**Product:** battery quadcopter for spraying field and orchard crops, 70 L

**Who needs it**
- Spraying contractors on farms too wet, steep or small for a boom sprayer. One operator drives to the field, sprays all day and moves on.

**Targets**
- Carries 70 L (70 kg) of water-based spray mix.
- Sprays at least 20 L/min in all; drop size is set in flight.
- 65 kg or less with battery, tank empty.
- Full lift at least 1.5 times take-off weight, at 40 °C.
- Draws 18 kW or less hovering full, and hovers full for 5 min with a fifth of the charge left.
- Travels in a load space of 2.0 x 1.3 x 1.0 m, battery and blades fitted. One person makes it ready without tools.

**Safety and control**
- Refuses to start unless it is fully ready for flight.
- A remote stop cuts the motors' supply.
- Shows the liquid left to within 1 kg.
- Senses obstacles ahead and behind, and its height over the crop.

**Must fit**
- Our present battery pack: 68.4 V, 30 Ah, 350 A continuous, 700 A peak, 15 kg, 236 x 106 x 318 mm, with its contacts in a tongue high on one broad face.

**Environment and service**
- 0 to 40 °C, wind to 10 m/s, spray mist, crop chemicals, hosing down, landings on farm tracks.
- The tank comes out for washing with hand tools.

**Volume and cost**
- 400 a year.
- Factory cost of USD 9,000 with one battery, tooling spread over five years.

**Our shop**
- A general equipment maker: machining, sheet metal, tube work, welding, printing, plastic and rubber moulding, electronics assembly. Regular suppliers cover castings, forgings, extrusions, hollow mouldings, composites, heat treatment, coatings, motors and batteries.

## Design

**What seventy litres asks of the rotors**

I budget 59 kg empty, so take-off is 129 kg, and each rotor lifts 316 N in hover. Power sets the rotor's size. At the brief's limit of 135 kg, a 1.2 m rotor needs 3.65 kW of ideal power. With a figure of merit of 0.79, four need 18.5 kW at the shafts, and the limit is gone before any losses. Bigger rotors need longer arms and a longer load space. I settle on 1,476 mm: 320 N at 1,700 rpm takes 20 N m, which is 3.56 kW a rotor and 14.2 kW for four. Motor heat adds 2.4 kW, and atomizers and pumps 1.0 kW. That makes 17.6 kW before the controllers' losses.

At 2,300 rpm a rotor lifts 555 N for 34 N m. A direct-drive outrunner rated at 22 N m, with a 40 N m peak, covers both points without gears on paper; hover leaves it only 9%, so its heat at 40 °C has to be worked out. It turns in two 6003 bearings. Vanes under the bell's closed crown draw about 14 L/s through it, which 600 W warms by 35 K.

The motors stand about 1,830 mm apart across and 1,560 mm fore and aft, so the tips clear each other by about 80 mm.

**Getting it into the load space**

Open, it is 3.3 m wide, so the arms must fold. Folding them down fails: the hinges are 0.49 to 0.62 m off the ground, and the motors 0.76 m or more from them. They fold sideways along the body, where front and rear arms have to pass. I let the front arms rise 10° from the frame's plane and the rear ones fall 10°. Folded, they lie nearly parallel with about 57 mm between the tubes, each in its own clip. Left so, the rotors would tilt by 10°, so I slope the whole frame 12° nose down. The front tubes then rise 4.6° in flight and the rear ones fall 2.8°.

The rear arm sees the worst bending. At full lift, 555 N at 782 mm from the socket's mouth is 434 N m. A 45 x 40 mm tube has a section modulus of 3,361 mm³, so the stress is 129 MPa. Aluminium 6061-T6, which yields at about 240 MPa, would carry it too, but four tubes would weigh about 1.2 kg more. I buy carbon tube and save the money elsewhere; its layup has yet to be set for that stress.

For the lock I weigh a screwed sleeve against a lever. A sleeve can be half done up and look shut. The lever's roller climbs a hardened keeper and draws the joint home by 0.5 mm, and a magnet in the lever closes a sensor. The four sensors lie in series, and the aircraft arms only if the loop reads right. I estimate 4.7 kN in a lock at full lift, over its 1.5 kN of clamping; how far the joint then opens has to be worked out, and needs a load test.

**A frame from flat sheet and box tube**

Welding would soften 6061-T6 beside the hinges, where the load is highest. Instead, two 60 x 30 x 4 mm beams and two crossbeams lie between 3 mm plates, with the milled hinge bases in the same sandwich. An arm's moment becomes a couple between the plates: 555 N x 0.89 m over 63 mm is 7.8 kN a face, or about 7.3 kN less the arm's own weight. Two 8 mm spring pins take it at 7,300 / (2 x 8 x 3) = 152 MPa of bearing. The beams' bolts only clamp, each in a sleeve that keeps it from crushing its beam. Laser-cut plates need no tool, and one hinge base serves all four corners.

The skids are 28 x 2 mm tube, bent to a 56 mm radius while soft, then aged. My landing case is 2 g on two feet: 1.27 kN a foot. At the rear knee the lever is 103 mm, which gives 131 N m and 132 MPa.

**Where the liquid and the battery go**

Down to the last few litres, the liquid's centre stays within about 20 mm of the rotors' centre fore and aft, so trim hardly changes as the tank empties. The battery can't go under the tank. The outlet is 82 mm off the ground, and the pack's least side is 106 mm. Raising everything by that much would make the folded height 1.01 m. So the pack stands upright ahead of the tank, in a folded cradle between the beams. Rails set off its middle let it in one way only. Guide pins centre it before the contacts meet, and a spring latch holds it.

The tank is rotomoulded HDPE with a 3.5 mm wall. A blow mould gives cheaper pieces, but 400 a year don't repay it. Every screw goes to a welded boss or lug, so none pierces the wall. The tank's shoulders lie on two bearers over four load cells, which weigh the liquid directly.

**Drops, pumps and hoses**

A pressure nozzle ties drop size to flow. A spinning disc sets it by speed, so one hangs under each rear motor. Throwing 0.2 kg/s off a 66 mm disc at 11,000 rpm takes 0.2 x 0.033² x 1,152 = 0.25 N m, or 288 W. The finest drops need 14,000 rpm, where 10 L/min a disc takes 0.167 x 0.033² x 1,466² = 391 W. A 300 W motor would stop at 7.7 L/min there, so I take a sealed 400 W one. At about 85% efficiency it draws up to 460 W, or 6.7 A, from a 10 A outlet on its arm's controller. Two pumps plug into one outlet tee with a hand-cleaned strainer, and each feeds its disc through a flow meter and a hose inside the arm. The stalks swing up before the rear arms fold.

**Blades we can afford**

We need 3,200 blades a year. Carbon laid up by hand would be stiffer, but the labour breaks the cost aim. I mould them in glass-filled nylon from one tool for each hand. A 245 g blade with its centre 0.32 m out pulls with 4.5 kN at 2,300 rpm. The root is fluted from below so that no section is thick enough to void. The sections are fullest near the nose, which keeps the mass forward, so that lift doesn't twist the blade nose up. The price is a softer blade.

**Wiring**

Two copper bus bars on the battery socket feed a pair of 10 mm² leads to each arm, 65 A a pair in hover. Leads to the rear run in ducts under the beams. Inside each tube they lie in a loose twist that pays out 85 mm; folding takes 70 mm. The remote stop reaches the pack's own switch over its signal pins. Radars look ahead, behind and down.

**Building and servicing it**

Beams, hinge bases and plates go together first: pins, then bolts, with the cradle. Electronics, clips and landing gear follow. Arms are built complete on the bench, pinned on, and their keepers set. The tank comes down onto its bearers complete with pumps, then the cowls go on. For washing, four screws, the leads and the hoses free the tank. Blades are changed only as balanced pairs.

**Against the brief**

- 70 L: to be tested. Outside I count about 34 L in the belly, 25 L in its taper and 15 L in the shoulders, less 4 L of wall. That is about 70 L to the brim, with almost no room to spare; if it holds less, its roof must rise.
- 20 L/min: met on paper up to 11,000 rpm, with 24 L/min for 288 W of each atomizer motor's 400 W. Not shown at 14,000 rpm: 20 L/min takes 391 W before the drag of disc and bearings, which must be worked out.
- Drop size set in flight: provided by disc speed; the range is to be tested.
- 65 kg: to be weighed. I budget 59 kg, but the pieces add up to about 62 kg before cables, whose mass must be added.
- 1.5 times lift at 40 °C: I estimate 555 x 293 / 313 = 520 N a rotor in warm air, which is 1.64 times 129 kg, or 1.61 times 132 kg. To be tested.
- 18 kW: probably missed by a little. The 17.6 kW leaves out the controllers' losses, and a take-off weight of 132 kg alone adds about 0.3 kW. At the finest drops the atomizer motors add 2 x (460 - 300) W, or 0.3 kW. The rotor motors must waste less than their 2.4 kW, with fuller slots before more iron, as each kilogram added takes 1.5 x 14.2 / 129 = 0.17 kW more at the shafts; how much they save, and their weight against the 65 kg, has to be worked out.
- 5 min: 2,052 Wh x 0.8 / 18 kW is 5.5 min. To be tested with the power.
- Load space: met, at about 1.75 x 1.15 x 0.90 m in 2.0 x 1.3 x 1.0 m.
- One person, no tools: levers, clips and stalks all work by hand; to be tried.
- Start interlock: missed in part. It senses the four arm locks, but not a folded blade, a stowed stalk, a loose filler cap or the battery's latch. Stalks, cap and latch each need a switch in the arm locks' loop; where the switches and their magnets sit, and how the stalks' leads pass the folds, has to be worked out. For a folded blade, the flight controller first idles the rotors at 800 rpm, too slow to lift off, and stops them if one still shakes. With the pivot 48 mm out, 0.245 x 0.048 x 0.27 x 84² = 22 N m then swings the blade open, against about 3 N m of friction under its 560 N spring; to be tried.
- Remote stop: provided, to be tested.
- 1 kg reading, obstacle and height sensing: to be tested.
- Present battery: its size fits, 236 mm between walls 252 mm apart, and hover takes 260 A of 350 A. The side grooves, latch hole and contacts I drew on it are for the buyer to confirm; if they differ, rails, latch and socket must change. Full thrust takes 640 A of 700 A at 68.4 V; what voltage sag adds has to be worked out.
- Heat, wind, mist, chemicals, hosing and rough landings: to be tested.
- Tank out with hand tools: met, as four M6 screws take a 5 mm key, and leads and hoses unplug by hand.
- 400 a year at USD 9,000: not costed; hours and prices are still to be added up, with tooling spread over 2,000 aircraft. Moulded blades, the rotomoulded tank, flat plates and shared hinge bases serve it.

The blade worries me most. I estimate flutter from about 2,380 rpm at 40 °C, against a limit of 2,300. That leaves 3%, where aircraft practice keeps about 15%. The blades must be stiffer: 15% asks for 2,645 rpm, or (2,645 / 2,380)² = 1.24 times the stiffness in twist. Carbon-filled nylon is the first choice, at a higher price, and its flutter speed has to be worked out. The controllers hold the rotors to 2,300 rpm, and a warm spin test and a root fatigue test come before any sale.

The model that follows doesn't yet have the stiffer blades, the start interlock's further switches or the changed rotor motors. All three hold up its release; until the rotor motors change, it falls short of the brief on power.

design.py (build123d, millimetres) builds the pieces and their assembly, and ends with product, the parts list, where each made piece names the folder of its shop programs. Part 1 of 5:

FILE: design.py
"""Agricultural spraying quadcopter, 70 L class, arms and blades spread."""

import functools
import math
from collections import defaultdict, namedtuple

from build123d import *


X, Y, Z = Vector(1, 0, 0), Vector(0, 1, 0), Vector(0, 0, 1)
SIDES = (1, -1)
PITCH = {3: 0.5, 4: 0.7, 5: 0.8, 6: 1, 8: 1.25}  # ISO coarse threads
FINE_PITCH = 1.5
CLEAR = {3: 3.4, 4: 4.5, 5: 5.5, 6: 6.6, 8: 8.4}
LEAD_IN = 0.5
DRAFT, SHUT_OFF = 1, 4  # on moulded walls, and where a mould's halves shut on each other
PRESS = 0.03  # a dowel's seat is reamed so much under size

# Frame. Frame coordinates: x to the right, y aft along the beams, z square to them
FRAME_ORIGIN, FRAME_SLOPE = (0, -115, 553), 12
BEAM_W, BEAM_H, BEAM_WALL = 30, 60, 4
SPACER_D, SPACER_WALL, SPACER_PLAY = 10, 1.5, 0.2  # a sleeve on each bolt, through both walls of its beam
BEAM_X, BEAM_HALF, BEAM_BOLTS = 190, 266, (-250, -208, 208, 250)
CROSS_Y, CROSS_HALF, CROSS_BOLTS = (-347, 350), 115, (-104, -82, 82, 104)
PIN_GRIP = 0.04  # the frame's dowels are coiled spring pins, drawn as fitted; free, they are 0.3 to 0.8 larger than their holes
PIN_PROUD, PIN_ROOM = 2, 1  # their swaged ends stand out of the plates, and what lies on a plate leaves them room
BEAM_DOWEL, BEAM_DOWEL_Y = (10, 70), 229  # it takes the 5.2 kN of a rear rotor's lift
PLATE, HORN_END = 3, 188
BEAM_TOP = BEAM_H / 2
DECK_TOP = BEAM_TOP + PLATE
NOSE_FLANGE, NOSE_FLANGE_DROP = ((157, -528), (215, -433)), 19
BAY_Y, BAY_HALF = -293, 128
DROP_HOLE, DECK_WAYS, DECK_WAY_D, CELL_WAY, SMALL_WAY_D = (150, -310), ((104, -425), (112, 408)), 28, (128, 316), 12

# Arms. Hinge coordinates: origin on the fold pin, x along the open arm, y the way it folds
Arm = namedtuple("Arm", "name side end pin_y heading rise length fold spin rotor_angle")  # end: -1 front, 1 rear; spin: 1 anticlockwise
PIN_X, DIHEDRAL = 251, 10
FRONT, REAR = (-1, -315, 26, DIHEDRAL, 750, 117), (1, 320, 36, -DIHEDRAL, 838, 127)
ARMS = [Arm("front right", 1, *FRONT, 1, 89), Arm("front left", -1, *FRONT, -1, 99), Arm("rear right", 1, *REAR, -1, 88), Arm("rear left", -1, *REAR, 1, 91)]
ARM_Y, TUBE_D, TUBE_WALL, TUBE_END = -39, 45, 2.5, -56
BASE_LENGTH, BASE_SIDES = 74, (-76, -2)
BASE_SCREWS = [(x, y) for x in (-66, -24) for y in (-62, -14)]
BASE_DOWEL, BASE_DOWELS = (8, 16), [(-45, -62), (-40, -14)]  # they take an arm's 7.3 kN a face at 150 MPa of bearing
BASE_WELL, BASE_FLUTE = ((-28, -13), (-55, -27), 10), ((-70, -22), (-9, 9), 17)  # pockets that lighten it, in both faces and in its side, and their depths
WAY_D, RISER, RISER_D = 32, (-45, ARM_Y), 28  # cable ways
WAY_SEAT, WAY_LINER, WAY_WALL = (36, 2), 35, 2.4  # the counterbore for a liner's flange; the liner's length from the hinge's face, and its wall
WAY_GATE = 17  # the flat on its flange that the gate's scar stands on
PIN_D, PIN_PLAY, KNUCKLE_R, KNUCKLE_HALF, FORK_HALF = 12, 0.05, 15, 16, 17.5
BUSH_D, BUSH_LENGTH, BUSH_FLANGE = 15, 12, (20, 1.4)
ROOT_HALF, ROOT_FACE, SOCKET_D, SOCKET_LENGTH, SOCKET_DEPTH, SLIT, GLUE_GAP = 29, 24, 54, 56, 64, 4.4, 0.1
COLLAR_D, COLLAR_W, COLLAR_LUG, COLLAR_LUG_HALF, COLLAR_SCREW, COLLAR_ROLL = 80, 20, 58, 12, 49, 20
LEVER_PIVOT, ROLLER_AT, LEVER_TIP, LEVER_HEEL = Vector(10, -95), Vector(-18, -83.5), Vector(-66, -89), Vector(21, -81)  # the heel with the lever open
LEVER_OPEN, LEVER_HALF, LEVER_SLOT, LEVER_BRIDGE, EAR_HALF, EAR_R, ROLLER_D, DOWEL_D = 65, 10, 6.3, -50, 6, 8, 10, 6
WASHER_SEAT, WASHER_T, FORK_LEAD = (12.5, 0.5), 0.5, 1  # each wave washer lies in a recess of the ear, and the fork's bevels press it to 0.8
LEAF_T, LEAF_W, LEAF_SCREWS, LEAF_ROOT, LEAF_BEND = 0.6, 14, (-60, -67), -70, 9  # it bends from the edge of its screw's head, by so many degrees
LEVER_TAIL, TAIL_R = (Vector(-38, -95), Vector(-65, -122)), 4  # a finger goes behind it
LOCK_SENSOR, MAGNET_AT, LOCK_MAGNET_D = (-55, 20), Vector(-57, -87), 5
KEEPER_FOOT, KEEPER_SEAT, KEEPER_POCKET, KEEPER_END, KEEPER_SCREWS = (-47.5, -11), -66, (-53, -7), -1, (-42, -30)  # its foot reaches past the roller's seat, and backs the hook
KEEPER_RAMP, KEEPER_DRAW = (166, 184), 0.5  # between these angles about the lever's pivot its cam draws the arm home
KEEPER_RELIEF = 0.3  # its hook stands clear of the base, so that only its foot bears
ADJUSTER_Y, ADJUSTER_LENGTH = -70, 10  # it sets the keeper by 0.8 each way, until the lever shuts with 100 N and clamps with 1.5 kN
DOWEL_SEAT = DOWEL_D - PRESS
TUBE_DOWEL, ROOT_DOWEL_Z, MOUNT_DOWEL_X = (4, 8), 12, -90  # they clock the tube in its root, and the motor on the tube

# Motor end of an arm: origin on the tube's axis under the motor, x outward, z up
FLANGE_Z, FLANGE_D, MOTOR_PCD, MOTOR_PILOT = (24, 31), 112, 84, (40, 2)
RIB_T, RIB_SLOPE, RIB_FILLET = 5, 10, 2  # the rib round the flange's underside runs on from the saddle
AIR_HOLE_D, AIR_PCD, AIR_ANGLES = 16, 80, (15, 75, 105, 165, 255, 285)  # in line through mount and motor base
SADDLE_X, SADDLE_HALF, SADDLE_BACK, SADDLE_EARS, CLAMP_GAP, CAP_WALL, CAP_EARS = (-124, TUBE_END), 37, 25, 16, 0.75, 4, 6
SADDLE_SCREWS = [(x, y) for x in (-112, -68) for y in (-31, 31)]
HOOD_Z, HOOD_ROOF, HOOD_FRONT = (48.3, 52, 62), (-119, 22), -56  # heights of its hem, eaves and roof; the roof's inner corner; where its wings end
HOOD_SCREWS, HOOD_SEAT, HOOD_WELL = [(-90, 31), (-90, -31)], 53, 8
TROUGH_X, TROUGH_HALF, TROUGH_FLOOR = (-106, -84), 8.5, 52
PHASE_X, PHASE_PITCH, PHASE_TERMINAL, PHASE_Z, LEAD_Z = -118, 17, 14, (32.5, 41.5), 36  # the controller's three M6 terminals, and where the leads leave the stator
ESC_X, ESC_STEP, ESC_HALF, ESC_Z, ESC_STRAPS, ESC_WAY = (-284, -132), -208, 36, (17, 48, 58), (-252, -160), (-232, -182)
ESC_LUGS, ESC_LUG_TOP = (-198, -174, -146), 34
ESC_PLUG, PLUG_SQUEEZE = ((-228, -186), (-9, 9), (20, 34)), 0.03  # of its seal
STRAP_T, STRAP_W, STRAP_SCREW, STRAP_END, PINCH = 1.2, 14, 8.5, 13.5, 0.4  # screw and end: beyond the tube's side
WHIP_X, WHIP_LENGTH = -335, 150

# Motor
BASE_D, BASE_T, STATOR_SEAT, STATOR_D, STATOR_Z, SLOTS = 112, 8, 56, 130, (18, 40), 36
MAGNET_D, MAGNET_Z, POLES, AIR_GAP = 141, (17, 41), 42, 0.7
BELL_D, BELL_Z, BELL_CEILING, BELL_BOSS = 146, (15, 54, 56, 57), 47, 58
SHAFT_D, BEARING_D, BEARING_W, BEARING_Z = 17, 35, 10, (4, 30)  # bearing 6003
BEARING_PRESS, BEARING_SLIP, BEARING_SPACER_D = 0.02, 0.03, 21  # seats N7; on the shaft the upper ring is tight, k5, and the lower one slides on and is bonded
CIRCLIP_GROOVE, CIRCLIP_W, CIRCLIP_T, SHAFT_FLANGE = 16.2, 1.1, 1, 52  # DIN 471
HUB_SCREWS = [(40, angle) for angle in (30, 150, 210, 330)]
HUB_HALF_W, HUB_PLATE, HUB_TOP, COVER_SLOT = 17, 10, 5, (72, 6)
BLADE_SLEEVE_D, BLADE_PLAY, NYLON_T, SPRING_GAP, EYE_D, EYE_FLANGE = 12, 0.05, 2.5, 1, 15, (26, 1.5)
FAN_VANES, FAN_VANE_T, FAN_R, FAN_CORNER, FAN_Z = 12, 3, (30, 66), 6.25, (44, 51)  # under the crown; in hover it draws 14 L/s, which the motor's 600 W warm by 35 K
BELL_VENT_D, BELL_VENT_W, BELL_VENT_R = 40, 8, 81  # the disc cutter that opens each of the fan's channels through the rim, and where its axis stands
CARRIER_R, CARRIER_SPOKES = (32, 44), 6

# Atomizer stalk, at the motor end of a rear arm
STALK_PIVOT_Z, STALK_STOW, STALK_LEG_R, STALK_LEG_Y, STALK_LEG_T, STALK_FOOT, STOP_R = -58, 60, 23, -2, 6, -34, 15
STALK_SCREWS, STALK_PIN, STOP_SLOT, CONE_H = [(-11, -22), (11, -22)], 6.2, 6.4, 1.85
HEAD_D, HEAD_Z, HEAD_FLAT, STALK_D, STALK_WALL, STALK_SOCKET, STALK_PORT = 30, (-50, 12), 10, 20, 1.5, 20, -74  # z from the pivot
ATOMIZER_Z, SLEEVE_D, SLEEVE_Z, NECK_TIP_D = -198, 45, (-105, -118, -156), 30  # sleeve: z from its top
SLEEVE_BORE, SPRAY_MOTOR_D, SPRAY_MOTOR_Z, SMALL_SHAFT_D, SPRAY_SCREW_R = 35.4, 35, (-100, -24), 6, 9.5
CAP_PLAY, CAP_FLAT, CAP_SCREWS, CAP_SCREW_Z = 0.08, 16, (90, 180, 270), -5.5  # the cap's flat clocks the stay, and its three screws fit the sleeve one way only
STALK_DOWEL_Z = 12  # from each end of the stalk: dowels clock it in head and cap, so that the valve ends under the hose
DISC_D, DISC_Z, VALVE_X, VALVE_D, VALVE_PORT_Z = 66, -172, 42, 14, -142
VALVE_THREAD, VALVE_NIPPLE, VALVE_FLAT, RISER_PIPE_D, STAY_T = 8, 5, (13.5, 16), 11, 2  # the banjo's M8 port on its flat, and the stay that carries its riser
CHANNEL_X, SPINDLE_BORE = 7.5, 7
CAP_PLUG, CAP_WAY, SHAFT_FLAT = 11, 12, 2.4  # the flat of atomizers' and pumps' shafts
HOSE_D, HOSE_DROP_X = 10, 42

# Landing gear, in the product's coordinates
LEG_D, LEG_WALL, LEG_BEND, LEG_SPLAY = 28, 2, 56, 6
LEG_BOSS, LEG_BOSS_D, LEG_FLANGE, LEG_BOSS_LENGTH, LEG_BOLT_Z, LEG_CORNER_Z = (-22, -98), 38, 12, 48, -60, -114
KNEES, FEET, SKID_X, SKID_Y, SKID_Z = ((-575, 140), (448, 118)), ((212, -492), (230, 335)), 206, (-292, 228), 122
PAD_T, PAD_ARC = 5, 64
BRACE_D, BRACE_WALL, BRACE_Z, BRACE_GAP = 22, 1.5, (275, 325), 17
TEE_WALL, TEE_WEB, TEE_GAP, TEE_BOSS, TEE_PLAN, TEE_SCREW = 3.2, 4, 0.3, 12, [(-19, 29), (31, 29), (60, 16)], (26, 20.5)
TEE_PIP, TEE_PIP_X, BRACE_PIP_HOLE, BRACE_CLOCK = (4, 2), 45, 4.6, 23  # pips in the tees keep each brace and its radar from turning; the front brace lies end for end
RADAR_D, RADAR_H, RADAR_Y, SHELF_HALF, SHELF_T, SHELF_Z, SHELF_STRAPS = 80, 128, 46, 62, 4, (-40, 26), (-48, 48)
RADAR_SCREWS = (90, 210, 330)
LAMP, LAMP_SEAT, LAMP_TILT = (68, 44, 24), 8, 38

# Arm clips: origin on the folded tube, x outward, y away from the beam
CLIP_REACH, CLIP_DEPTH, CLIP_WALL, CLIP_R, LINER_T, CLIP_WRAP, CLIP_DRAFT = 445, 16, 2.2, 30.5, 4, 108, 0.55
CLIP_ROUND = 0.8  # in the corners of its pockets
CLIP_LIP, CLIP_WAIST, CLIP_FLARE = (11.5, 31), ((-41, -33), (-31, -52)), (30, 90)  # where its lips end; where each flank of the stem is hollowest, and its radius
CLIP_FOOT, CLIP_FOOT_HALF, CLIP_BOLTS = 4, 25, (-17, 17)

# Battery and its seat
BATTERY_HALF, BATTERY_Y, BATTERY_Z, TONGUE_HALF, TONGUE_Y = 118, (-287, -181), (-234, 84), 55, -313
BATTERY_FOOT = 12  # the pack stands on a foot at each end, close to the cradle's walls
CRADLE_T, CRADLE_HALF, CRADLE_W, CRADLE_LIP = 2.5, 126, 80, (120, 18)  # half length and depth of the lips that stiffen its floor
TIE_W, TIE_TAPER, TIE_KNEE, TIE_BOLT_Z = (64, 24), 60, (178, -208), -220  # width at head and foot; x of the upper bend and z of the lower one
RAIL, RAIL_POINT, RAIL_PLAY, RAIL_SCREWS, GROOVE_MOUTH = (12, 16, 256), (4, 24), 0.5, (-200, -60), (34, 30)
RAIL_Y = -248  # off the pack's middle: turned round, the pack stops on the socket
LATCH_AT, LATCH_THREAD, LATCH_PIN, LATCH_STROKE = (-200, -130), 10, 5, 5  # index plunger M10 x 1 in the cradle's left wall
LATCH_TAPER, LATCH_HOLE, LATCH_OFFSET, LATCH_SPARE = 6, 6, 0.48, 1  # its tapered pin bears on the lower flank of a wider hole, short of its own stop, and wedges the pack down
SOCKET_HALF, SOCKET_HEAD, SOCKET_TOP, TONGUE_GAP, BLADE_CONTACTS = 35, 52, 49, 1.5, (13, 23.5, 34)  # three blades a pole
GUIDES, GUIDE_D, GUIDE_H, GUIDE_PLAY, CONTACT_PLAY = [(-44, -303), (44, -303)], 6, 20, 0.15, 0.6
JAW_T, JAW_ROOM, JAW_PRESS, JAW_Z = 0.8, 2, 0.5, (52, 55, 77, 80)  # the pack's sprung jaws: tip, nip, root and back. Each leaf presses with 9 N, and with 6 N at the end of the guides' play
JAW_FLARE, JAW_SLIT, JAW_BAR, CONTACT_BEVEL = 0.85, 0.5, 13, 0.8  # six leaves a pole, of 0.13 milliohm each, carry 43 A each in hover and 107 A at full thrust: 3 W and 18 W in all
BUS_Y, BUS, BUS_Z, TERMINAL_SCREWS, FUSE_X, LUG_X = (-340, -362), (140, 16, 8), 50, (-26, -10), 25, 60
LUG_END, LUG_T, LUG_D = 32, 2.5, 9
FUSE_HALF, FUSE_TOP, FUSE_NOSE, FUSE_OUTLETS = 23, 77, (19, -385, 64), (-13, 0, 13)
PLINTH_HALF, PLINTH_Y, BOOT_Z, BOOT_WALL, BOOT_GRIP = 72, (-372, -330), (45, 80), 2, 0.2

# Boards and sensors
HUB_Y, HUB_SIZE, HUB_R, HUB_T, HUB_POSTS = (-422, 404), (140, 62), 3, 1.6, (65, 26)
CASE_WALL, CASE_PLAY, CASE_FLOOR, CASE_RIM, CASE_SCREW, CASE_EAR, BOARD_Z, RESIN_T = 2.6, 0.4, (2.5, 4.5), 18, 79, 3, 8, 7
Socket = namedtuple("Socket", "x y pins")  # sealed headers, JST JWPF
SOCKET_BODIES, CONVERTER_FIELD = {2: (8.3, 7.2), 4: (8.6, 11.2), 8: (12.7, 12)}, ((-62, 62), (-29, -4.5), 5)
SIGNAL_PLUGS = [Socket(x, 24, 4) for x in range(-49, 50, 14)]
LOCK_PLUGS, MOTOR_PLUGS = ({side: Socket(side * x, 4.5, 4) for side in SIDES} for x in (53, 41))
LINK_PLUG, CONTROLLER_PLUG, HUB_INLET = Socket(22, 4.5, 8), Socket(-22, 4.5, 8), Socket(0, 4.5, 2)
HUB_SOCKETS = [HUB_INLET, CONTROLLER_PLUG, LINK_PLUG, *SIGNAL_PLUGS, *LOCK_PLUGS.values(), *MOTOR_PLUGS.values()]
Unit = namedtuple("Unit", "y size screws")  # a box under or on a deck, and its screws from its middle
CONTROLLER = Unit(-430, (100, 84, 28), [(x, y) for x in (-40, 40) for y in (-32, 32)])
CAMERA = Unit(-506, (160, 28, 26), [(-40, 4), (40, 4)])
TERRAIN_RADAR = (72, 60, 22)
REAR_RADAR = Unit(467, (68, 20, 68), [(-22, 0), (22, 0)])
WEIGH_BOX = Unit(360, (64, 48, 22), [(0, -31), (0, 31)])
RADIO = Unit(CROSS_Y[1], (70, 30, 18), [(-41, 0), (41, 0)])
ANTENNA_D, ANTENNA_H = 30, 64
CELL_Y, CELL_HALF, CELL_SCREW, CELL_H, CELL_RELIEF, CELL_LEAD_X = (20, 160), 24, 18, 12, 1, 181.5
BEARER_X, BEARER, BEARER_BLOCK = 189, (30, 220, 6), (68, 20)  # the full tank lies on them with 1.8 N a mm, and 220 N on a rear cell
TANK_LUG, TANK_LUG_Y, TANK_LUG_Z, TANK_PLAY = (16, 22), (-15, 15), 39.5, (4.5, 0.5)  # play across and fore and aft. A tank 1% narrow, slid right over, keeps 7 mm of the far lug in its notch and 8 mm of screw in the lug
DUCT, DUCT_X, DUCT_WALL, DUCT_HALF, DUCT_SCREWS = (20, 28), 195, 1.5, 150, (-130, 70)

# Tank fittings, in frame coordinates
TANK_BOSS = (24, 8)
STUD_X, STUD_Z, METER_Z, METER_SCREW, METER_X = 66, 36, -300, 48, 18
OUTLET_Y, OUTLET_SPIGOT, OUTLET_FLANGE, OUTLET_BORE = -92, 30, (44, TANK_BOSS[1]), 21
MANIFOLD, MANIFOLD_Y, MANIFOLD_BORE, MANIFOLD_SCREWS, PUMP_Y = (66, 55), (-32, 84), 20, [(-26, 28), (26, 28)], 56
DRAIN_THREAD, DRAIN_LENGTH, STRAINER_D, STRAINER_SEAT = 36, 12, 26, 36
GLAND_D, GLAND_PLAY, GLAND_LEAD, SPIGOT_LENGTH, SEAL_GROOVE, SEAL_BORE = 28, 0.1, 1.5, 12, (3.5, 6.5), 25  # ISO 3601-2, for an O-ring 25 x 2
PUMP_D, PUMP_LENGTH, PUMP_CHAMBER, PUMP_PCD, PUMP_PORT_Z, PUMP_INLET = 58, 32, (40, 18), 49, 11, 16
IMPELLER_D, IMPELLER_Z, VANES, VANE_LENGTH, VANE_T = 37, (5, 7, 16.5), 6, 12, 1.8
TANK_HUB_Y, TANK_HUB_SCREW, LEVEL_AT, LEVEL_D, LEVEL_STEM = 60, 42, (-90, 10), 14, 10
CAP_D, CAP_WALL_T, CAP_SKIRT, GASKET_D, GASKET_T, VENT_THREAD = 152, 3, 20, (100, 116), 3, 12
CAP_WINGS = ((16, 26), (26, 37))  # aft and ahead: reach beyond the brim, and half width at the root

# Nose cowl, in frame coordinates
COWL_WALL, COWL_DRAFT = 3, 4
COWL_HOLE = 6.2  # in the decks, wide enough for the scatter of the moulded bosses
NOSE_PLAN = [(160, -530), (218, -435), (245, -342), (221, -290)]
NOSE_CROWN = [(-290, 102), (-400, 92), (-530, 50)]
NOSE_CHEEKS = [((104, -525, 54), (150, -340, 102), (246, -345, 52)), ((150, -340, 102), (246, -345, 52), (160, -290, 104))]
BULGE_CROWN = [(-350, 99), (-440, 90), (-508, 59)]  # the raised panel down its middle, which runs out at both ends
BULGE_Y, BULGE_FLANK = (-516, -335), ((108, -360, 98), (78, -500, 63), (80, -440, 90))
BROW_Y, BROW_HALF = -514, 90
NOTCH_Y, NOTCH_HALF = -317, 60
HORN_PLAN = [(125, -345), (196, -345), (213, -300), (213, -186), (196, -166), (125, -166)]
HORN_ROOF = [((125, -166, 116), (213, -166, 116), (125, -345, 92)), ((166, -166, 116), (213, -166, 72), (213, -290, 74)), ((150, -285, 102), (213, -285, 80), (196, -345, 62))]
HORN_DENT, HORN_DENT_DEPTH = ((196, 204), (-260, -226)), 1
NOSE_BOSSES = [(128, -492), (182, -436), (96, -312)]

# Tail cowl
TAIL_PLAN = [(138, 322), (138, 450)]
TAIL_ROOF = [((0, 345, 119), (100, 345, 119), (0, 455, 106)), ((0, 322, 98), (100, 322, 98), (0, 342, 119)), ((112, 345, 119), (138, 345, 96), (112, 455, 106))]
HUMP_PLAN = [(42, 360), (132, 360), (132, 474), (42, 474)]
HUMP_ROOF = [((0, 430, 143), (100, 430, 143), (0, 470, 141)), ((0, 375, 110), (100, 375, 110), (0, 430, 143)), ((42, 430, 112), (70, 430, 143), (70, 470, 143)), ((130, 430, 108), (108, 430, 143), (108, 470, 143))]
EAR_PLAN = [(100, 348), (200, 301), (238, 368), (222, 432), (188, 462), (100, 462)]
EAR_ROOF = [((150, 420, 92), (192, 430, 108), (175, 330, 90)), ((200, 301, 64), (238, 368, 62), (178, 340, 92)), ((238, 368, 62), (222, 432, 70), (192, 410, 106))]
PEDESTAL, PEDESTAL_D = (150, 420, 111), 36
VENT_X, VENT_Y = (39, 104), (343, 353)
TAIL_BOSSES = [(84, 384), (190, 432)]
INSERT_D, INSERT_LENGTH, BOSS_D, BOSS_DRAFT = 6, 8, 11, 0.5  # heat-set insert M5

# Tank, in frame coordinates
TANK_WALL, TANK_EDGE, TANK_COVE = 3.5, 14, 4
SHOULDER_Z, TANK_TOP, TANK_BOTTOM = 52, 147, -392
SHOULDER_PLAN = [(156, -146), (212, -88), (212, 224), (134, 314)]
TANK_ROOF = [((212, 0, 94), (212, 100, 94), (134, 0, 147)), ((156, -146, 98), (212, -88, 90), (116, -90, 147)), ((212, 224, 94), (134, 314, 110), (104, 215, 147))]
TANK_BROWS = [((0, -146, 112), (100, -146, 112), (0, -100, 147)), ((0, 314, 126), (100, 314, 126), (0, 286, 147))]
BELLY_PLAN = [(140, -141), (167, -114), (167, 215), (95, 309)]
BELLY_KNEE, KEEL_HALF, KEEL_END = -190, 142, 232
FILLER, FILLER_TILT = (-160, 164, 174), 30
FAIRING_HALF, FAIRING_NOSE, FAIRING_TOP, FAIRING_SLOPE = 48, -76, -36, 45  # the ramp ahead of the neck, from the neck's top
NECK_D, NECK_LENGTH, NECK_EDGE, MOUTH_D = 124, 92, 4, 88
NECK_STEP = (-26, -21)  # under the cap the neck narrows to the core of its thread
THREAD_LEAD, THREAD_Z, THREAD_HALF = 16, -9, 53  # two starts, one in each half of the tank's mould: their middle's height, and how far to each side they run out
THREAD_DEPTH, THREAD_CREST, THREAD_FLANK, THREAD_PLAY = 3, 2.4, 20, (0.6, 0.1)  # a coarse trapezoid, and its play across and on the loaded flank
CAP_LUGS, CAP_LUG_ARC, CAP_LUG_T = (-45, 45), 30, 2  # the cap's thread: two lugs under each start, each moulded through a slot in its top
BASKET_FLANGE, BASKET_DEPTH = (96, 1.5), 80

BLADE_PIVOT, BLADE_ROOT_R, BLADE_ROOT_T, BLADE_BEVEL, BLADE_NECK = 48, 17, 10, 1.5, 22
BLADE = [(120, 33, -59, 18, 6, 0.3), (234, 36, -50, 17.5, 6, 0.25), (348, 33, -41, 16.5, 5.8, 0.2), (462, 28, -32, 15.5, 5.8, 0.16), (576, 22, -22, 14, 5.2, 0.16), (690, 15, -13, 12, 3, 0.16)]
BLADE_NOSE = 0.35  # the power by which a section swells: its full nose keeps the mass forward, so that lift doesn't twist the blade nose up
BLADE_SKIN, BLADE_RIB, BLADE_RIBS, BLADE_BOSS_R, BLADE_CORE_R = 4.5, 4, (-7.5, 0, 7.5), 10.5, 13  # its root is fluted from below, from the eye's boss outward between three ribs
EYE_GROOVE, EYE_GROOVE_DEPTH, EYE_GROOVE_R = (11.5, 13), 4.8, 0.25  # the eye is cored from above, under its bush's flange, and is solid below, where the lift loads it
EYE_GROOVE_END, BLADE_FLUTE_START, BLADE_RUN_IN = 11, 5, 45  # the groove runs out at this angle as the flutes run in
BLADE_CORING = [(BLADE_NECK, -BLADE_CORE_R, 20), (66, -32, 10), (116, -12, 3), (116, 20, 6), (84, 23, 20), (BLADE_NECK, BLADE_CORE_R, 20)]
BLADE_HEEL, BLADE_LAND = 15.5, 0.6  # the flat for its gate, clear of the clamp, and what blunts its trailing edge
BLADE_CAMBER = 0.04  # with this pitch a rotor lifts 320 N at 1,700 rpm and 20 N m, and 555 N at 2,300 rpm and 34 N m

# Motor guard, about the tube's axis under the motor
GUARD_WALL, GUARD_R, GUARD_RIM, GUARD_EDGE = 2, 80, 48, 3
CHIN, HEEL = (68, 37, -41), (-128, 22, -30)  # the corners of its keel, which narrows and rises toward the arm
GUARD_BROW, CHEEK_ANGLE = 40, 58  # the height at which nose and cheeks reach the round collar, and where a cheek does
GUARD_NECK, GUARD_CHINE = ((HEEL[0], 41), (-50, 58)), -9  # the neck's side at the rim, and the height at which the flank leaves it over the heel
GUARD_TAIL, GUARD_STEP = (-150, 26, -26), (-131, 12)  # the sleeve's lip under the tube, and the foot of the step that passes the controller
GUARD_TOWERS = [(40, -14), (-40, -14), (0, 27)]
GUARD_WAYS = [((-24.5, 24.5), (-11, 1), 2), ((27, 56), (-3, 23), 6)]  # for the stalk's bracket, and for hose and lead
LOUVRE, LOUVRES = (24, 6), {-25: (-14, 14, 44), -16.5: (-14, 14), 7: (-43, -16, 11), 16: (-43, -16), 29: (46,)}  # air inlets in its floor, row by row
TOWER_D, TOWER_SEAT = 9, FLANGE_Z[0] - 2.5

# ---------------------------------------------------------------- features that many pieces share

Bore = namedtuple("Bore", "at along d depth kind blind", defaults=("drill", False))  # kind: drill, tap, ream, gland for an O-ring, or lead for a chamfer alone


def sin(degrees):
    return math.sin(math.radians(degrees))


def cos(degrees):
    return math.cos(math.radians(degrees))


def tan(degrees):
    return math.tan(math.radians(degrees))


def polar(radius, degrees):
    return Vector(radius * cos(degrees), radius * sin(degrees))


def place(origin, z=Z, x=None):
    return Plane(Vector(origin), x_dir=x, z_dir=Vector(z)).location


def point(at, *local):
    return (at * Location(Vector(*local))).position


def way(at, *local):
    return point(at, *local) - at.position


def both_sides(half):
    """A closed outline from its right half."""
    return [*half, *((-p[0], *p[1:]) for p in reversed(half) if p[0])]


def pitch_of(d):
    return PITCH.get(d, FINE_PITCH)


def reamed(at, along, d, depth):
    """Right through, with a lead-in at both ends."""
    return [Bore(at, along, d, depth, "ream"), Bore(Vector(at) + along * depth, -along, d, LEAD_IN, "lead")]


def cut(bores):
    """Cuts holes in the open part. A blind thread is drilled three pitches deeper, and ends in the drill's point."""
    tools = []
    for b in bores:
        r, end = b.d / 2, b.depth
        chamfered = [(r + LEAD_IN, 0), (r, LEAD_IN)]
        half = [(0, 0), *{"ream": chamfered, "lead": chamfered, "gland": [(r + GLAND_LEAD * tan(30), 0), (r, GLAND_LEAD)]}.get(b.kind, [(r, 0)])]
        half += [(r, end)] * (b.kind != "lead")
        if b.blind and b.kind == "tap":
            r, end = r - pitch_of(b.d) / 2, end + 3 * pitch_of(b.d)
            half += [(r, b.depth), (r, end)]
        half.append((0, end + b.blind * r / tan(59)))
        tools.append(place(b.at, b.along) * Solid.revolve(Face(Wire.make_polygon([(u, 0, v) for u, v in half])), 360, Axis.Z))
    add(tools, mode=Mode.SUBTRACT)


def elbow(a, b, c, radius):
    """Start, middle and end of the arc that rounds the corner b."""
    u, v = (b - a).normalized(), (c - b).normalized()
    half = u.get_angle(v) / 2
    return b - u * radius * tan(half), b + (v - u).normalized() * radius * (1 / cos(half) - 1), b + v * radius * tan(half)


def rounded_line(points, radii, closed=False):
    """Straights through the points, with an arc at each one that has a radius."""
    turns = [elbow(points[k - 1], p, points[(k + 1) % len(points)], r) if r else (p,) for k, (p, r) in enumerate(zip(points, radii))]
    edges = []
    for turn, following in zip(turns, turns[1:] + turns[:1] * closed):
        edges += [Edge.make_three_point_arc(*turn)] if len(turn) > 1 else []
        edges += [Edge.make_line(turn[-1], following[0])] if (turn[-1] - following[0]).length > 1e-6 else []
    return Wire(edges)


def outline(corners):
    """A face from corners (x, y) or (x, y, radius)."""
    corners = [(*c, 0) for c in corners]
    if sum(a[0] * b[1] - a[1] * b[0] for a, b in zip(corners, corners[1:] + corners[:1])) < 0:
        corners.reverse()
    return Face(rounded_line([Vector(*c[:2]) for c in corners], [c[2] for c in corners], True))


def strip(corners, t):
    """The section of a bent sheet: one face follows the corners (x, y, inside radius), the other lies t to their left."""
    points, near, far = [Vector(*c[:2]) for c in corners], [], []
    ways = [(b - a).normalized() for a, b in zip(points, points[1:])]
    for p, (*_, r), u, v in zip(points, corners, ways[:1] + ways, ways + ways[-1:]):
        left = u.cross(v).Z > 0
        q = p + Z.cross(u + v) * (t / (1 + u.dot(v)))
        near.append((p.X, p.Y, r and r + t * left))
        far.append((q.X, q.Y, r and r + t * (not left)))
    return outline(near + far[::-1])


def hull(circles):
    """The face that a belt round circles (centre, radius), listed anticlockwise, encloses."""
    normals = []
    for (a, ra), (b, rb) in zip(circles, circles[1:] + circles[:1]):
        normals.append((b - a).normalized().rotate(Axis.Z, -math.degrees(math.acos((ra - rb) / (b - a).length))))
    edges = []
    for k, ((a, ra), (b, rb)) in enumerate(zip(circles, circles[1:] + circles[:1])):
        edges.append(Edge.make_tangent_arc(a + normals[k - 1] * ra, Z.cross(normals[k - 1]), a + normals[k] * ra))
        edges.append(Edge.make_line(a + normals[k] * ra, b + normals[k] * rb))
    return Face(Wire(edges))


def tube(outer, wall, length):
    """Adds a tube on the origin, along Z."""
    spun([(outer / 2 - wall, 0), (outer / 2, 0), (outer / 2, length), (outer / 2 - wall, length)])


def coved(a, b, radius):
    """Two bodies as one, with a fillet where they meet."""
    with BuildPart(mode=Mode.PRIVATE) as body:
        add(a)
        add(b)
        fillet(body.edges(Select.NEW), radius)
    return body.part


def slab(corners, z0, z1, taper=0, mode=Mode.ADD):
    """Adds or cuts an outline between two heights."""
    extrude(outline(corners).moved(Location((0, 0, z0))), z1 - z0, dir=Z, taper=taper, mode=mode)


def block(xs, ys, zs, radius=0, mode=Mode.ADD):
    slab([(xs[0], ys[0], radius), (xs[1], ys[0], radius), (xs[1], ys[1], radius), (xs[0], ys[1], radius)], *zs, mode=mode)


def post(at, along, d, length, d_end=None, mode=Mode.ADD):
    """Adds or cuts a cylinder, or a cone if the far end differs."""
    plane = Plane(Vector(at), z_dir=Vector(along))
    add(Solid.make_cone(d / 2, d_end / 2, length, plane) if d_end else Solid.make_cylinder(d / 2, length, plane), mode=mode)


def spun(profile, mode=Mode.ADD):
    """Revolves a half section of (radius, z) about Z."""
    revolve(Plane.XZ * outline(profile), Axis.Z, mode=mode)


def facet(a, b, c, inside):
    """The plane through three points, facing away from a point inside."""
    a, b, c = Vector(a), Vector(b), Vector(c)
    normal = (b - a).cross(c - a).normalized()
    return a, normal * math.copysign(1, normal.dot(a - Vector(inside)))


def walls(plan, z, draft, inside):
    """The drafted planes that stand on a convex plan."""
    upright = [facet((*a, z), (*b, z), (*a, z + 1), inside) for a, b in zip(plan, plan[1:] + plan[:1])]
    return [(at, normal * cos(draft) + Z * sin(draft)) for at, normal in upright]


def paired(facets, across=X):
    return facets + [tuple(v - across * 2 * v.dot(across) for v in one) for one in facets]


def barrel(through, inset):
    """A cylinder along X whose top passes through three points (y, z)."""
    arc = Edge.make_three_point_arc(*[(0, *p) for p in through])
    return Solid.make_cylinder(arc.radius - inset, 1200, Plane(arc.arc_center - X * 600, z_dir=X, x_dir=-Z))


def faceted(facets, radius, inset, crown=None):
    """The convex body behind the facets, every edge rounded; with an inset, the room that far inside it."""
    with BuildPart(mode=Mode.PRIVATE) as body:
        Box(1100, 1300, 1100)
        for at, normal in facets:
            split(bisect_by=Plane(at - normal * radius, z_dir=normal), keep=Keep.BOTTOM)
        if crown:
            add(barrel(crown, radius), mode=Mode.INTERSECT)
        offset(amount=radius - inset, kind=Kind.ARC)
    return body.part.solid()


# ---------------------------------------------------------------- where the frame, the hinges and the arms lie

FRAME = Location(FRAME_ORIGIN, (FRAME_SLOPE, 0, 0))
FRONT_ARM, REAR_ARM = ARMS[0], ARMS[2]


def arm_ways(arm):
    """Along the open arm, and the way it folds, in frame coordinates."""
    return Vector(arm.side * cos(arm.heading), arm.end * sin(arm.heading)), Vector(arm.side * sin(arm.heading), -arm.end * cos(arm.heading))


def corner(arm, x, y, z=0):
    """A point given from the fold pin, in frame coordinates."""
    along, across = arm_ways(arm)
    return Vector(arm.side * PIN_X, arm.pin_y, z) + along * x + across * y


def plan(arm, x, y):
    return tuple(corner(arm, x, y))[:2]


def upward(arm):
    """1 where the hinge's z points up, -1 where the same pieces lie upside down."""
    return -arm.side * arm.end


def hinge_at(arm):
    return FRAME * place(corner(arm, 0, 0), Z * upward(arm), arm_ways(arm)[0])


def socket_at(arm):
    """On the root's face, where its socket stands: x along the tube, z square to it above the frame."""
    along = arm_ways(arm)[0]
    return FRAME * place(corner(arm, ROOT_FACE, ARM_Y), Z * cos(arm.rise) - along * sin(arm.rise), along * cos(arm.rise) + Z * sin(arm.rise))


def pod_at(arm):
    """On the tube's axis under the motor, which stands in the plumb plane through the tube."""
    along = way(socket_at(arm), X)
    return place(point(socket_at(arm), arm.length, 0, 0), Z - along * along.Z, along)


# ---------------------------------------------------------------- cowls

def floor_facet(z):
    return Vector(0, 0, z), -Z


@functools.cache
def nose_body(inset):
    """The nose cowl as one solid, running on below its rim."""
    inside, horn_inside = (0, -400, 40), (165, -250, 40)
    nose = walls(both_sides(NOSE_PLAN), DECK_TOP, COWL_DRAFT, inside) + paired([facet(*f, inside) for f in NOSE_CHEEKS])
    horn = faceted(walls(HORN_PLAN, DECK_TOP, COWL_DRAFT, horn_inside) + [facet(*f, horn_inside) for f in HORN_ROOF] + [floor_facet(0)], 14, inset)
    notch = [(NOTCH_HALF, NOTCH_Y), (NOTCH_HALF + 4, NOTCH_Y + 60)]
    brow = [(BROW_HALF + 140, BROW_Y - 36), (BROW_HALF, BROW_Y)]
    flank = facet(*BULGE_FLANK, inside)
    bulge = faceted(paired([flank]) + [(Y * BULGE_Y[0], -Y), (Y * BULGE_Y[1], Y), floor_facet(10)], 6, inset, BULGE_CROWN)
    with BuildPart(mode=Mode.PRIVATE) as body:
        add(faceted(nose + [floor_facet(-10)], 9, inset, NOSE_CROWN))
        add([horn, horn.mirror(Plane.YZ), bulge])
        for plan in (notch, brow):
            middle = (0, (plan[0][1] + plan[1][1]) / 2, DECK_TOP)
            add(faceted(walls(both_sides(plan), DECK_TOP, -COWL_DRAFT, middle) + [floor_facet(-40), (Z * 160, Z)], 4, -inset), mode=Mode.SUBTRACT)
    return body.part


UPRIGHT = Vector(0, sin(FRAME_SLOPE), cos(FRAME_SLOPE))  # plumb, in frame coordinates


@functools.cache
def tail_body(inset):
    """The tail cowl as one solid, running on below its rim."""
    middle, hump_inside, ear_inside = (0, 400, 40), (90, 450, 40), (180, 400, 40)
    roof = [facet(*f, middle) for f in TAIL_ROOF]
    hump = faceted(walls(HUMP_PLAN, DECK_TOP, COWL_DRAFT, hump_inside) + [facet(*f, hump_inside) for f in HUMP_ROOF] + [floor_facet(5)], 6, inset)
    ear = faceted(walls(EAR_PLAN, DECK_TOP, COWL_DRAFT, ear_inside) + [facet(*f, ear_inside) for f in EAR_ROOF] + [floor_facet(0)], 9, inset)
    with BuildPart(mode=Mode.PRIVATE) as pedestal:
        post(Vector(PEDESTAL) - Z * 40, Z, PEDESTAL_D + 20 - 2 * inset, 50, PEDESTAL_D - 5 - 2 * inset)
        split(bisect_by=Plane(Vector(PEDESTAL) - UPRIGHT * inset, z_dir=UPRIGHT), keep=Keep.BOTTOM)
    with BuildPart(mode=Mode.PRIVATE) as body:
        add(faceted(walls(both_sides(TAIL_PLAN), DECK_TOP, COWL_DRAFT, middle) + roof[:2] + paired(roof[2:]) + [floor_facet(-10)], 7, inset))
        for lobe in (ear, hump, pedestal.part.solid()):
            add([lobe, lobe.mirror(Plane.YZ)])
    return body.part


def cowl(shape, bosses):
    """A shell on the deck, with a cored boss down to the deck at each screw."""
    with BuildPart(mode=Mode.PRIVATE) as shell:
        add(shape(0))
        add(shape(COWL_WALL), mode=Mode.SUBTRACT)
        split(bisect_by=Plane.XY.offset(DECK_TOP), keep=Keep.TOP)
        for x, y in both_sides(bosses):
            roof = max(p.Z for p, _ in shape(COWL_WALL).solid().find_intersection_points(Axis((x, y, 0), Z)))
            grown = 2 * tan(BOSS_DRAFT)
            add(Solid.make_cone(BOSS_D / 2, (BOSS_D + grown * 130) / 2, 130, Plane((x, y, DECK_TOP))) & shape(COWL_WALL / 2))
            deep = roof - DECK_TOP - INSERT_LENGTH - 1
            post((x, y, DECK_TOP), Z, INSERT_D, INSERT_LENGTH + 1, mode=Mode.SUBTRACT)
            post((x, y, DECK_TOP + INSERT_LENGTH + 1), Z, INSERT_D, deep, INSERT_D - grown * deep, mode=Mode.SUBTRACT)
    return shell.part


def nose_windows():
    """The gap in the rim that the battery socket passes."""
    half, high = SOCKET_HALF + 1, SOCKET_TOP + 1
    gap = outline([(-half - 2, DECK_TOP - 1), (half + 2, DECK_TOP - 1), (half, high), (-half, high)])
    return [Solid.extrude(Plane.XZ.offset(-NOTCH_Y - 3) * gap, -Y * 12)]


def horn_dent():
    """The slim recess on a horn's outer bevel."""
    (x0, x1), (y0, y1) = HORN_DENT
    at, normal = facet(*HORN_ROOF[1], (0, y0, 0))
    with BuildPart(mode=Mode.PRIVATE) as dent:
        slab([(x0, y0, 2), (x1, y0, 2), (x1, y1, 2), (x0, y1, 2)], 76, 96, taper=-COWL_DRAFT)
        split(bisect_by=Plane(at - normal * HORN_DENT_DEPTH, z_dir=normal), keep=Keep.TOP)
    return dent.part


def tail_windows():
    """The two vents, and the holes for the antennas' studs."""
    with BuildPart(mode=Mode.PRIVATE) as windows:
        for side in SIDES:
            slab([(side * x, y, 3) for x, y in zip(VENT_X + VENT_X[::-1], (VENT_Y[0], VENT_Y[0], VENT_Y[1], VENT_Y[1]))], 108, 124, taper=-3)
            post((side * PEDESTAL[0], PEDESTAL[1], PEDESTAL[2] - 7), Z, 12, 14, 13.5)
    return windows.part.solids()


@functools.cache
def make_nose_cowl():
    with BuildPart() as part:
        add(cowl(nose_body, NOSE_BOSSES))
        add([*nose_windows(), horn_dent(), horn_dent().mirror(Plane.YZ)], mode=Mode.SUBTRACT)
    return part.part


@functools.cache
def make_tail_cowl():
    with BuildPart() as part:
        add(cowl(tail_body, TAIL_BOSSES))
        add(tail_windows(), mode=Mode.SUBTRACT)
    return part.part


# ---------------------------------------------------------------- tank

FILLER_AT = place(FILLER, (-sin(FILLER_TILT), 0, cos(FILLER_TILT)), Y)  # the neck's top face
NECK_CORE = NECK_D / 2 - THREAD_DEPTH


@functools.cache
def tank_body(inset):
    inside = (0, 80, 80)
    top = walls(both_sides(SHOULDER_PLAN), 0, 0, inside) + paired([facet(*f, inside) for f in TANK_ROOF]) + [facet(*f, inside) for f in TANK_BROWS]
    (half, _), (_, tail) = BELLY_PLAN[2:]
    flank = facet((half, 0, BELLY_KNEE), (half, 100, BELLY_KNEE), (KEEL_HALF, 0, TANK_BOTTOM), inside)
    rump = facet((0, tail, BELLY_KNEE), (100, tail, BELLY_KNEE), (0, KEEL_END, TANK_BOTTOM), inside)
    belly = walls(both_sides(BELLY_PLAN), 0, 0, inside) + paired([flank]) + [rump, floor_facet(TANK_BOTTOM), (Z * (SHOULDER_Z + 40), Z)]
    r, edge = NECK_D / 2 - inset, NECK_EDGE - 0.4 * inset
    with BuildPart(mode=Mode.PRIVATE) as neck:
        low, high = (z - inset / 4 for z in NECK_STEP)
        spun([(0, -inset), (NECK_CORE - inset, -inset, edge), (NECK_CORE - inset, high), (r, low), (r, -NECK_LENGTH), (0, -NECK_LENGTH)])
    ramp = Vector(FAIRING_NOSE, 0, FAIRING_TOP), Vector(-sin(FAIRING_SLOPE), 0, cos(FAIRING_SLOPE))
    fairing = faceted([(Z * FAIRING_TOP, Z), ramp, (Vector(), X), floor_facet(12 - NECK_LENGTH), *((Y * side * FAIRING_HALF, Y * side) for side in SIDES)], 8, inset)
    body = faceted(top + [floor_facet(SHOULDER_Z), (Z * TANK_TOP, Z)], TANK_EDGE, inset)
    for lobe in (faceted(belly, TANK_EDGE + 6, inset), fairing.moved(FILLER_AT), neck.part.moved(FILLER_AT)):
        body = coved(body, lobe, TANK_COVE + inset)
    return body


TANK_SIDE, TANK_BACK = BELLY_PLAN[2][0], BELLY_PLAN[3][1]
RUMP = Vector(0, TANK_BACK - KEEL_END, BELLY_KNEE - TANK_BOTTOM).normalized()  # up the tank's sloping back
METER_AT = place(Vector(0, KEEL_END, TANK_BOTTOM) + RUMP * (METER_Z - TANK_BOTTOM) / RUMP.Z, RUMP.cross(X), -X) * Pos(0, 0, TANK_BOSS[1])
TANK_BOSSES = {"meter": [(point(METER_AT, side * METER_SCREW, 0, -TANK_BOSS[1]), way(METER_AT, Z)) for side in SIDES],
               "hub": [(Vector(0, TANK_HUB_Y + side * TANK_HUB_SCREW, TANK_BOTTOM), -Z) for side in SIDES],
               "tee": [(Vector(x, OUTLET_Y + y, TANK_BOTTOM), -Z) for x, y in MANIFOLD_SCREWS],
               "front": [(Vector(side * STUD_X, BELLY_PLAN[0][1], STUD_Z), -Y) for side in SIDES]}
TANK_HOLES = [Bore((*LEVEL_AT, TANK_BOTTOM), Z, LEVEL_D, 8), Bore((0, OUTLET_Y, TANK_BOTTOM), Z, OUTLET_SPIGOT, 8)]


def thread_half(radius):
    """Half the thickness of the neck's thread."""
    return THREAD_CREST / 2 + (NECK_D / 2 - radius) * tan(THREAD_FLANK)


@functools.cache
def tank_outside():
    """With the neck's right-hand thread."""
    section = outline([(r, side * thread_half(r)) for r, side in ((NECK_CORE - 1, -1), (NECK_D / 2, -1), (NECK_D / 2, 1), (NECK_CORE - 1, 1))])
    half_turn = Solid.sweep(Plane.XZ * section, Wire([Edge.make_helix(THREAD_LEAD, THREAD_LEAD / 2, NECK_CORE)]), is_frenet=True)
    with BuildPart(mode=Mode.PRIVATE) as start:
        add(half_turn.moved(Location((0, 0, THREAD_Z - THREAD_LEAD / 4), (0, 0, -90))))
        slab([(0, -THREAD_HALF - 3), (NECK_D, 3 - THREAD_HALF), (NECK_D, THREAD_HALF - 3), (0, THREAD_HALF + 3)], -NECK_LENGTH, 0, mode=Mode.INTERSECT)
    with BuildPart(mode=Mode.PRIVATE) as body:
        add(tank_body(0))
        add([FILLER_AT * Rot(0, 0, angle) * start.part for angle in (0, 180)])
    return body.part


@functools.cache
def make_tank():
    with BuildPart() as part:
        add(tank_outside())
        add(tank_body(TANK_WALL), mode=Mode.SUBTRACT)
        post(FILLER, way(FILLER_AT, -Z), MOUTH_D, TANK_WALL + 1, mode=Mode.SUBTRACT)
        cut(TANK_HOLES)
    return part.part

# ---------------------------------------------------------------- blades and motor guard

def blade_spot(row, turn, hand):
    """On a cambered section: so many degrees round it from the leading edge, over the top or, if negative, underneath."""
    station, lead, trail, angle, thick, fullest = row
    u = (1 - cos(turn)) / 2
    y, camber = lead + (trail - lead) * u, BLADE_CAMBER * (lead - trail) * 4 * u * (1 - u)
    fullness = (u / fullest * ((1 - u) / (1 - fullest)) ** (1 / fullest - 1)) ** BLADE_NOSE
    half = math.copysign(thick * fullness + BLADE_LAND * u, turn) / 2 * (abs(turn) < 180)
    return Vector(station, hand * y, y * tan(angle) + camber + half)


def blade_section(row, hand):
    """Nose, back and trailing bevel, above and below."""
    runs = [(0, 8, 19, 30), range(30, 180, 28), (170, 180)]
    runs += [[-turn for turn in reversed(run)] for run in reversed(runs)]
    return Wire([Edge.make_spline([blade_spot(row, turn, hand) for turn in run], parameters=list(range(len(run)))) for run in runs])


def shank_section(station, hand):
    """A flat bar's section, bevelled from its middle."""
    r, flat, half = hand * BLADE_ROOT_R, hand * (BLADE_ROOT_R - BLADE_BEVEL), BLADE_ROOT_T / 2
    return Wire.make_polygon([(station, y, z) for y, z in ((r, 0), (flat, half), (-flat, half), (-r, 0), (-flat, -half), (flat, -half))])


@functools.cache
def aerofoil(hand):
    """From the widest chord to the tip; hand 1 turns anticlockwise from above."""
    return Solid.make_loft([blade_section(row, hand) for row in BLADE])


BLADE_EYE = Bore(Z * BLADE_ROOT_T / 2, -Z, EYE_D, BLADE_ROOT_T, "ream")
BLADE_RAMP = Vector(-sin(BLADE_RUN_IN), 0, cos(BLADE_RUN_IN))


@functools.cache
def blade_body(hand):
    """A round eye on a flat neck, which widens and twists straight into the aerofoil."""
    flat, half = BLADE_ROOT_R - BLADE_BEVEL, BLADE_ROOT_T / 2
    with BuildPart(mode=Mode.PRIVATE) as body:
        spun([(0, -half), (flat, -half), (BLADE_ROOT_R, 0), (flat, half), (0, half)])
        block((-BLADE_HEEL, 0), (-BLADE_ROOT_R, BLADE_ROOT_R), (-half, half), mode=Mode.INTERSECT)
        add(Solid.make_loft([shank_section(0, hand), shank_section(BLADE_NECK, hand), blade_section(BLADE[0], hand)], ruled=True))
        add(aerofoil(hand))
    return body.part


@functools.cache
def blade_coring(hand):
    """The flutes under the root; their floors follow the blade's back."""
    r, low, high = BLADE_CORE_R, -2 * BLADE_ROOT_T, 4 * BLADE_ROOT_T
    with BuildSketch(Plane.XY.offset(low), mode=Mode.PRIVATE) as mouth:
        add(outline([(x, hand * y, radius) for x, y, radius in ((0, r, 1), (0, -r, 1), *BLADE_CORING)]))
        offset(amount=-low * tan(DRAFT / 2))
    with BuildPart(mode=Mode.PRIVATE) as room:
        extrude(mouth.sketch, high, dir=Z, taper=DRAFT / 2)
        post(Z * low, Z, 2 * BLADE_BOSS_R - high * tan(DRAFT / 2), high, 2 * BLADE_BOSS_R + high * tan(DRAFT / 2), mode=Mode.SUBTRACT)
        half = BLADE_RIB / 2 + low * tan(DRAFT / 2)
        for y in BLADE_RIBS:
            slab([(0, y - half), (BLADE[0][0], y - half), (BLADE[0][0], y + half), (0, y + half)], low, low + high, taper=-DRAFT / 2, mode=Mode.SUBTRACT)
        add(blade_body(hand).moved(Location(-Z * BLADE_SKIN)), mode=Mode.INTERSECT)
        split(bisect_by=Plane((BLADE_FLUTE_START, 0, -BLADE_ROOT_T / 2), z_dir=BLADE_RAMP), keep=Keep.BOTTOM)
    return room.part


@functools.cache
def eye_groove():
    """Round the heel and both sides of the eye."""
    (inner, outer), top, lean = EYE_GROOVE, BLADE_ROOT_T / 2, EYE_GROOVE_DEPTH * tan(DRAFT / 2)
    with BuildPart(mode=Mode.PRIVATE) as room:
        spun([(inner, top), (inner + lean, top - EYE_GROOVE_DEPTH, EYE_GROOVE_R), (outer - lean, top - EYE_GROOVE_DEPTH, EYE_GROOVE_R), (outer, top)])
        split(bisect_by=Plane((EYE_GROOVE_END, 0, top), z_dir=BLADE_RAMP), keep=Keep.TOP)
    return room.part


def blade(hand):
    """Conditioned and bushed, the blades are weighed for their moment and paired, and the heavier one's tip is trimmed. They are changed only as a pair."""
    with BuildPart() as part:
        add(blade_body(hand))
        add([blade_coring(hand), eye_groove()], mode=Mode.SUBTRACT)
        cut([BLADE_EYE])
    return part.part


@functools.cache
def make_blade_ccw():
    return blade(1)


@functools.cache
def make_blade_cw():
    return blade(-1)


GUARD_INSIDE = (-60, 0, 10)
KEEL = facet(CHIN, HEEL, Vector(CHIN) + Y, GUARD_INSIDE)


def neck_side(lean):
    """The plane on the neck's side at the rim, leaning out by so many degrees."""
    at, normal = facet(*((*spot, GUARD_RIM) for spot in GUARD_NECK), (*GUARD_NECK[0], 0), GUARD_INSIDE)
    return at, normal * cos(lean) - Z * sin(lean)


@functools.cache
def guard_body(inset):
    """The motor guard as one solid, running on past its rim: a faceted wedge under a round collar, and a neck that tapers onto the tube."""
    (neck_x, half), tip, top, inside = GUARD_NECK[0], Vector(GUARD_TAIL), GUARD_RIM + 10, GUARD_INSIDE
    (nose, cheek), chine = (polar(GUARD_R, angle) + Z * GUARD_BROW for angle in (0, CHEEK_ANGLE)), Vector(neck_x, half, GUARD_CHINE)
    sides = [facet(CHIN, cheek, cheek + Z.cross(cheek), inside), facet(CHIN, HEEL, chine, inside), facet(chine, tip, chine + Z + Y * tan(2 * DRAFT), inside)]
    ends = [KEEL, facet(CHIN, nose, nose + Y, inside), facet(HEEL, tip, tip + Y, inside), (tip - X * 10, -X), (Z * top, Z)]
    neck = paired([neck_side(DRAFT)], Y) + [(tip - X * 20, -X), (X * -GUARD_R / 2, X), floor_facet(-top), (Z * (top + 10), Z)]
    with BuildPart(mode=Mode.PRIVATE) as body:
        post(Z * top, -Z, 2 * (GUARD_R - inset + 10 * tan(DRAFT)), 110, 2 * (GUARD_R - inset - 100 * tan(DRAFT)))
        add(faceted(neck, GUARD_EDGE, inset))
        add(faceted(paired(sides, Y) + ends, GUARD_EDGE, inset), mode=Mode.INTERSECT)
    return body.part


def over_guard():
    """All that lies over its rim, which steps down at the controller and runs out under the tube."""
    tail_x, _, lip = GUARD_TAIL
    side = [(200, GUARD_RIM), (GUARD_NECK[0][0], GUARD_RIM), GUARD_STEP, (tail_x, lip), (-200, lip), (-200, 100), (200, 100)]
    return Solid.extrude(Plane.XZ.offset(-200) * outline(side), -Y * 400)


def guard_windows(past=0.5):
    """The ways for bracket, hose and lead, the air inlets, and the hollows of the screw towers. The windows reach so far past the floor."""
    (at, down), low = KEEL, CHIN[2] - 1
    with BuildPart(mode=Mode.PRIVATE) as windows:
        for xs, ys, radius in GUARD_WAYS:
            block(xs, ys, (low, 0), radius)
        with BuildSketch(Plane.XY.offset(low)):
            with Locations([(x, y) for y, row in LOUVRES.items() for x in row]):
                SlotOverall(*LOUVRE)
        extrude(amount=-low)
        split(bisect_by=Plane(at - down * (GUARD_WALL + past), z_dir=down), keep=Keep.TOP)
        for x, y in GUARD_TOWERS:
            post((x, y, low), Z, TOWER_D + 1.3, TOWER_SEAT - low, TOWER_D)
            post((x, y, FLANGE_Z[0] - 3), Z, CLEAR[4], 3)
    return windows.part.solids()


@functools.cache
def make_motor_guard():
    with BuildPart() as part:
        add(guard_body(0))
        add([guard_body(GUARD_WALL), over_guard()], mode=Mode.SUBTRACT)
        for x, y in GUARD_TOWERS:
            add(Solid.make_cone(TOWER_D / 2 + 2.25, TOWER_D / 2 + 1.6, FLANGE_Z[0] - CHIN[2], Plane((x, y, CHIN[2]))) & guard_body(GUARD_WALL / 2))
        add(guard_windows(), mode=Mode.SUBTRACT)
    return part.part


# ---------------------------------------------------------------- frame

def box_tube(width, height, wall, half_length):
    """Adds a box section along Y."""
    with BuildSketch(Plane.XZ) as section:
        RectangleRounded(width, height, wall)
        Rectangle(width - 2 * wall, height - 2 * wall, mode=Mode.SUBTRACT)
    extrude(section.sketch, half_length, both=True)


CLIP_RISE = (CLIP_REACH - ROOT_FACE) * tan(DIHEDRAL)  # of the folded tube over the beam's middle
CLIP_DROP = CLIP_RISE / cos(DIHEDRAL)


def clip_at(arm):
    """In frame coordinates: on the folded tube, z along it."""
    up = Vector(0, -sin(DIHEDRAL), cos(DIHEDRAL)) * -arm.end
    along = (X * arm.side).cross(up)
    folded = Vector(CLIP_REACH, ARM_Y).rotate(Axis.Z, arm.fold)
    return place(corner(arm, folded.X, folded.Y, -arm.end * CLIP_RISE), along, X * arm.side)


CLIP_FOOT_X = BEAM_X + BEAM_W / 2 - clip_at(FRONT_ARM).position.X
CLIP_HOLES = [Bore((CLIP_FOOT_X, -CLIP_DROP, z), X, CLEAR[5], CLIP_FOOT) for z in CLIP_BOLTS]
CROSSBEAM_HOLES = [Bore((0, y, BEAM_TOP), -Z, SPACER_D + SPACER_PLAY, BEAM_H) for y in CROSS_BOLTS] + [Bore((0, x, BEAM_TOP), -Z, 4, BEAM_WALL, "tap") for x, _ in RADIO.screws]


def side_beam_holes(side):
    """Bolts, dowels, load cells and their leads, the duct, and the clips' screws with a way for their heads through the inner wall."""
    clips = [point(clip_at(arm), hole.at) for arm in (FRONT_ARM, REAR_ARM) for hole in CLIP_HOLES]
    return [*(Bore((0, y, BEAM_TOP), -Z, SPACER_D + SPACER_PLAY, BEAM_H) for y in BEAM_BOLTS),
            *(Bore((0, end * BEAM_DOWEL_Y, BEAM_TOP), -Z, BEAM_DOWEL[0], BEAM_H) for end in SIDES),
            *(Bore((0, y + row * CELL_SCREW, BEAM_TOP), -Z, 4, BEAM_WALL, "tap") for y in CELL_Y for row in SIDES),
            *(Bore((0, y, BEAM_TOP), -Z, 12, BEAM_WALL) for y in CELL_Y),
            *(Bore((side * (DUCT_X - BEAM_X), y, -BEAM_TOP), Z, 4, BEAM_WALL, "tap") for y in DUCT_SCREWS),
            *(Bore((wall * BEAM_W / 2, at.Y, at.Z), -X * wall, d, BEAM_WALL) for at in clips for wall, d in ((side, CLEAR[5]), (-side, 11)))]


def side_beam(side):
    with BuildPart() as part:
        box_tube(BEAM_W, BEAM_H, BEAM_WALL, BEAM_HALF)
        cut(side_beam_holes(side))
    return part.part


@functools.cache
def make_right_beam():
    return side_beam(1)


@functools.cache
def make_left_beam():
    return side_beam(-1)


@functools.cache
def make_crossbeam():
    with BuildPart() as part:
        box_tube(BEAM_W, BEAM_H, BEAM_WALL, CROSS_HALF)
        cut(CROSSBEAM_HOLES)
    return part.part


def sleeve_profile(bore, outer, half):
    return [(bore / 2, half), (outer / 2 - 0.3, half), (outer / 2, half - 0.3), (outer / 2, 0.3 - half), (outer / 2 - 0.3, -half), (bore / 2, -half)]


def turned(profile, bores=()):
    with BuildPart() as part:
        spun(profile)
        if bores:
            cut(bores)
    return part.part


SPACER_PROFILE = sleeve_profile(SPACER_D - 2 * SPACER_WALL, SPACER_D, BEAM_TOP)


@functools.cache
def make_beam_spacer():
    """It keeps a bolt from crushing its beam, and is faced to the measured height of each lot of box tube."""
    return turned(SPACER_PROFILE)


def beam_bolts(end):
    return both_sides([(BEAM_X, y) for y in BEAM_BOLTS if y * end > 0]) + [(x, CROSS_Y[end > 0]) for x in CROSS_BOLTS]
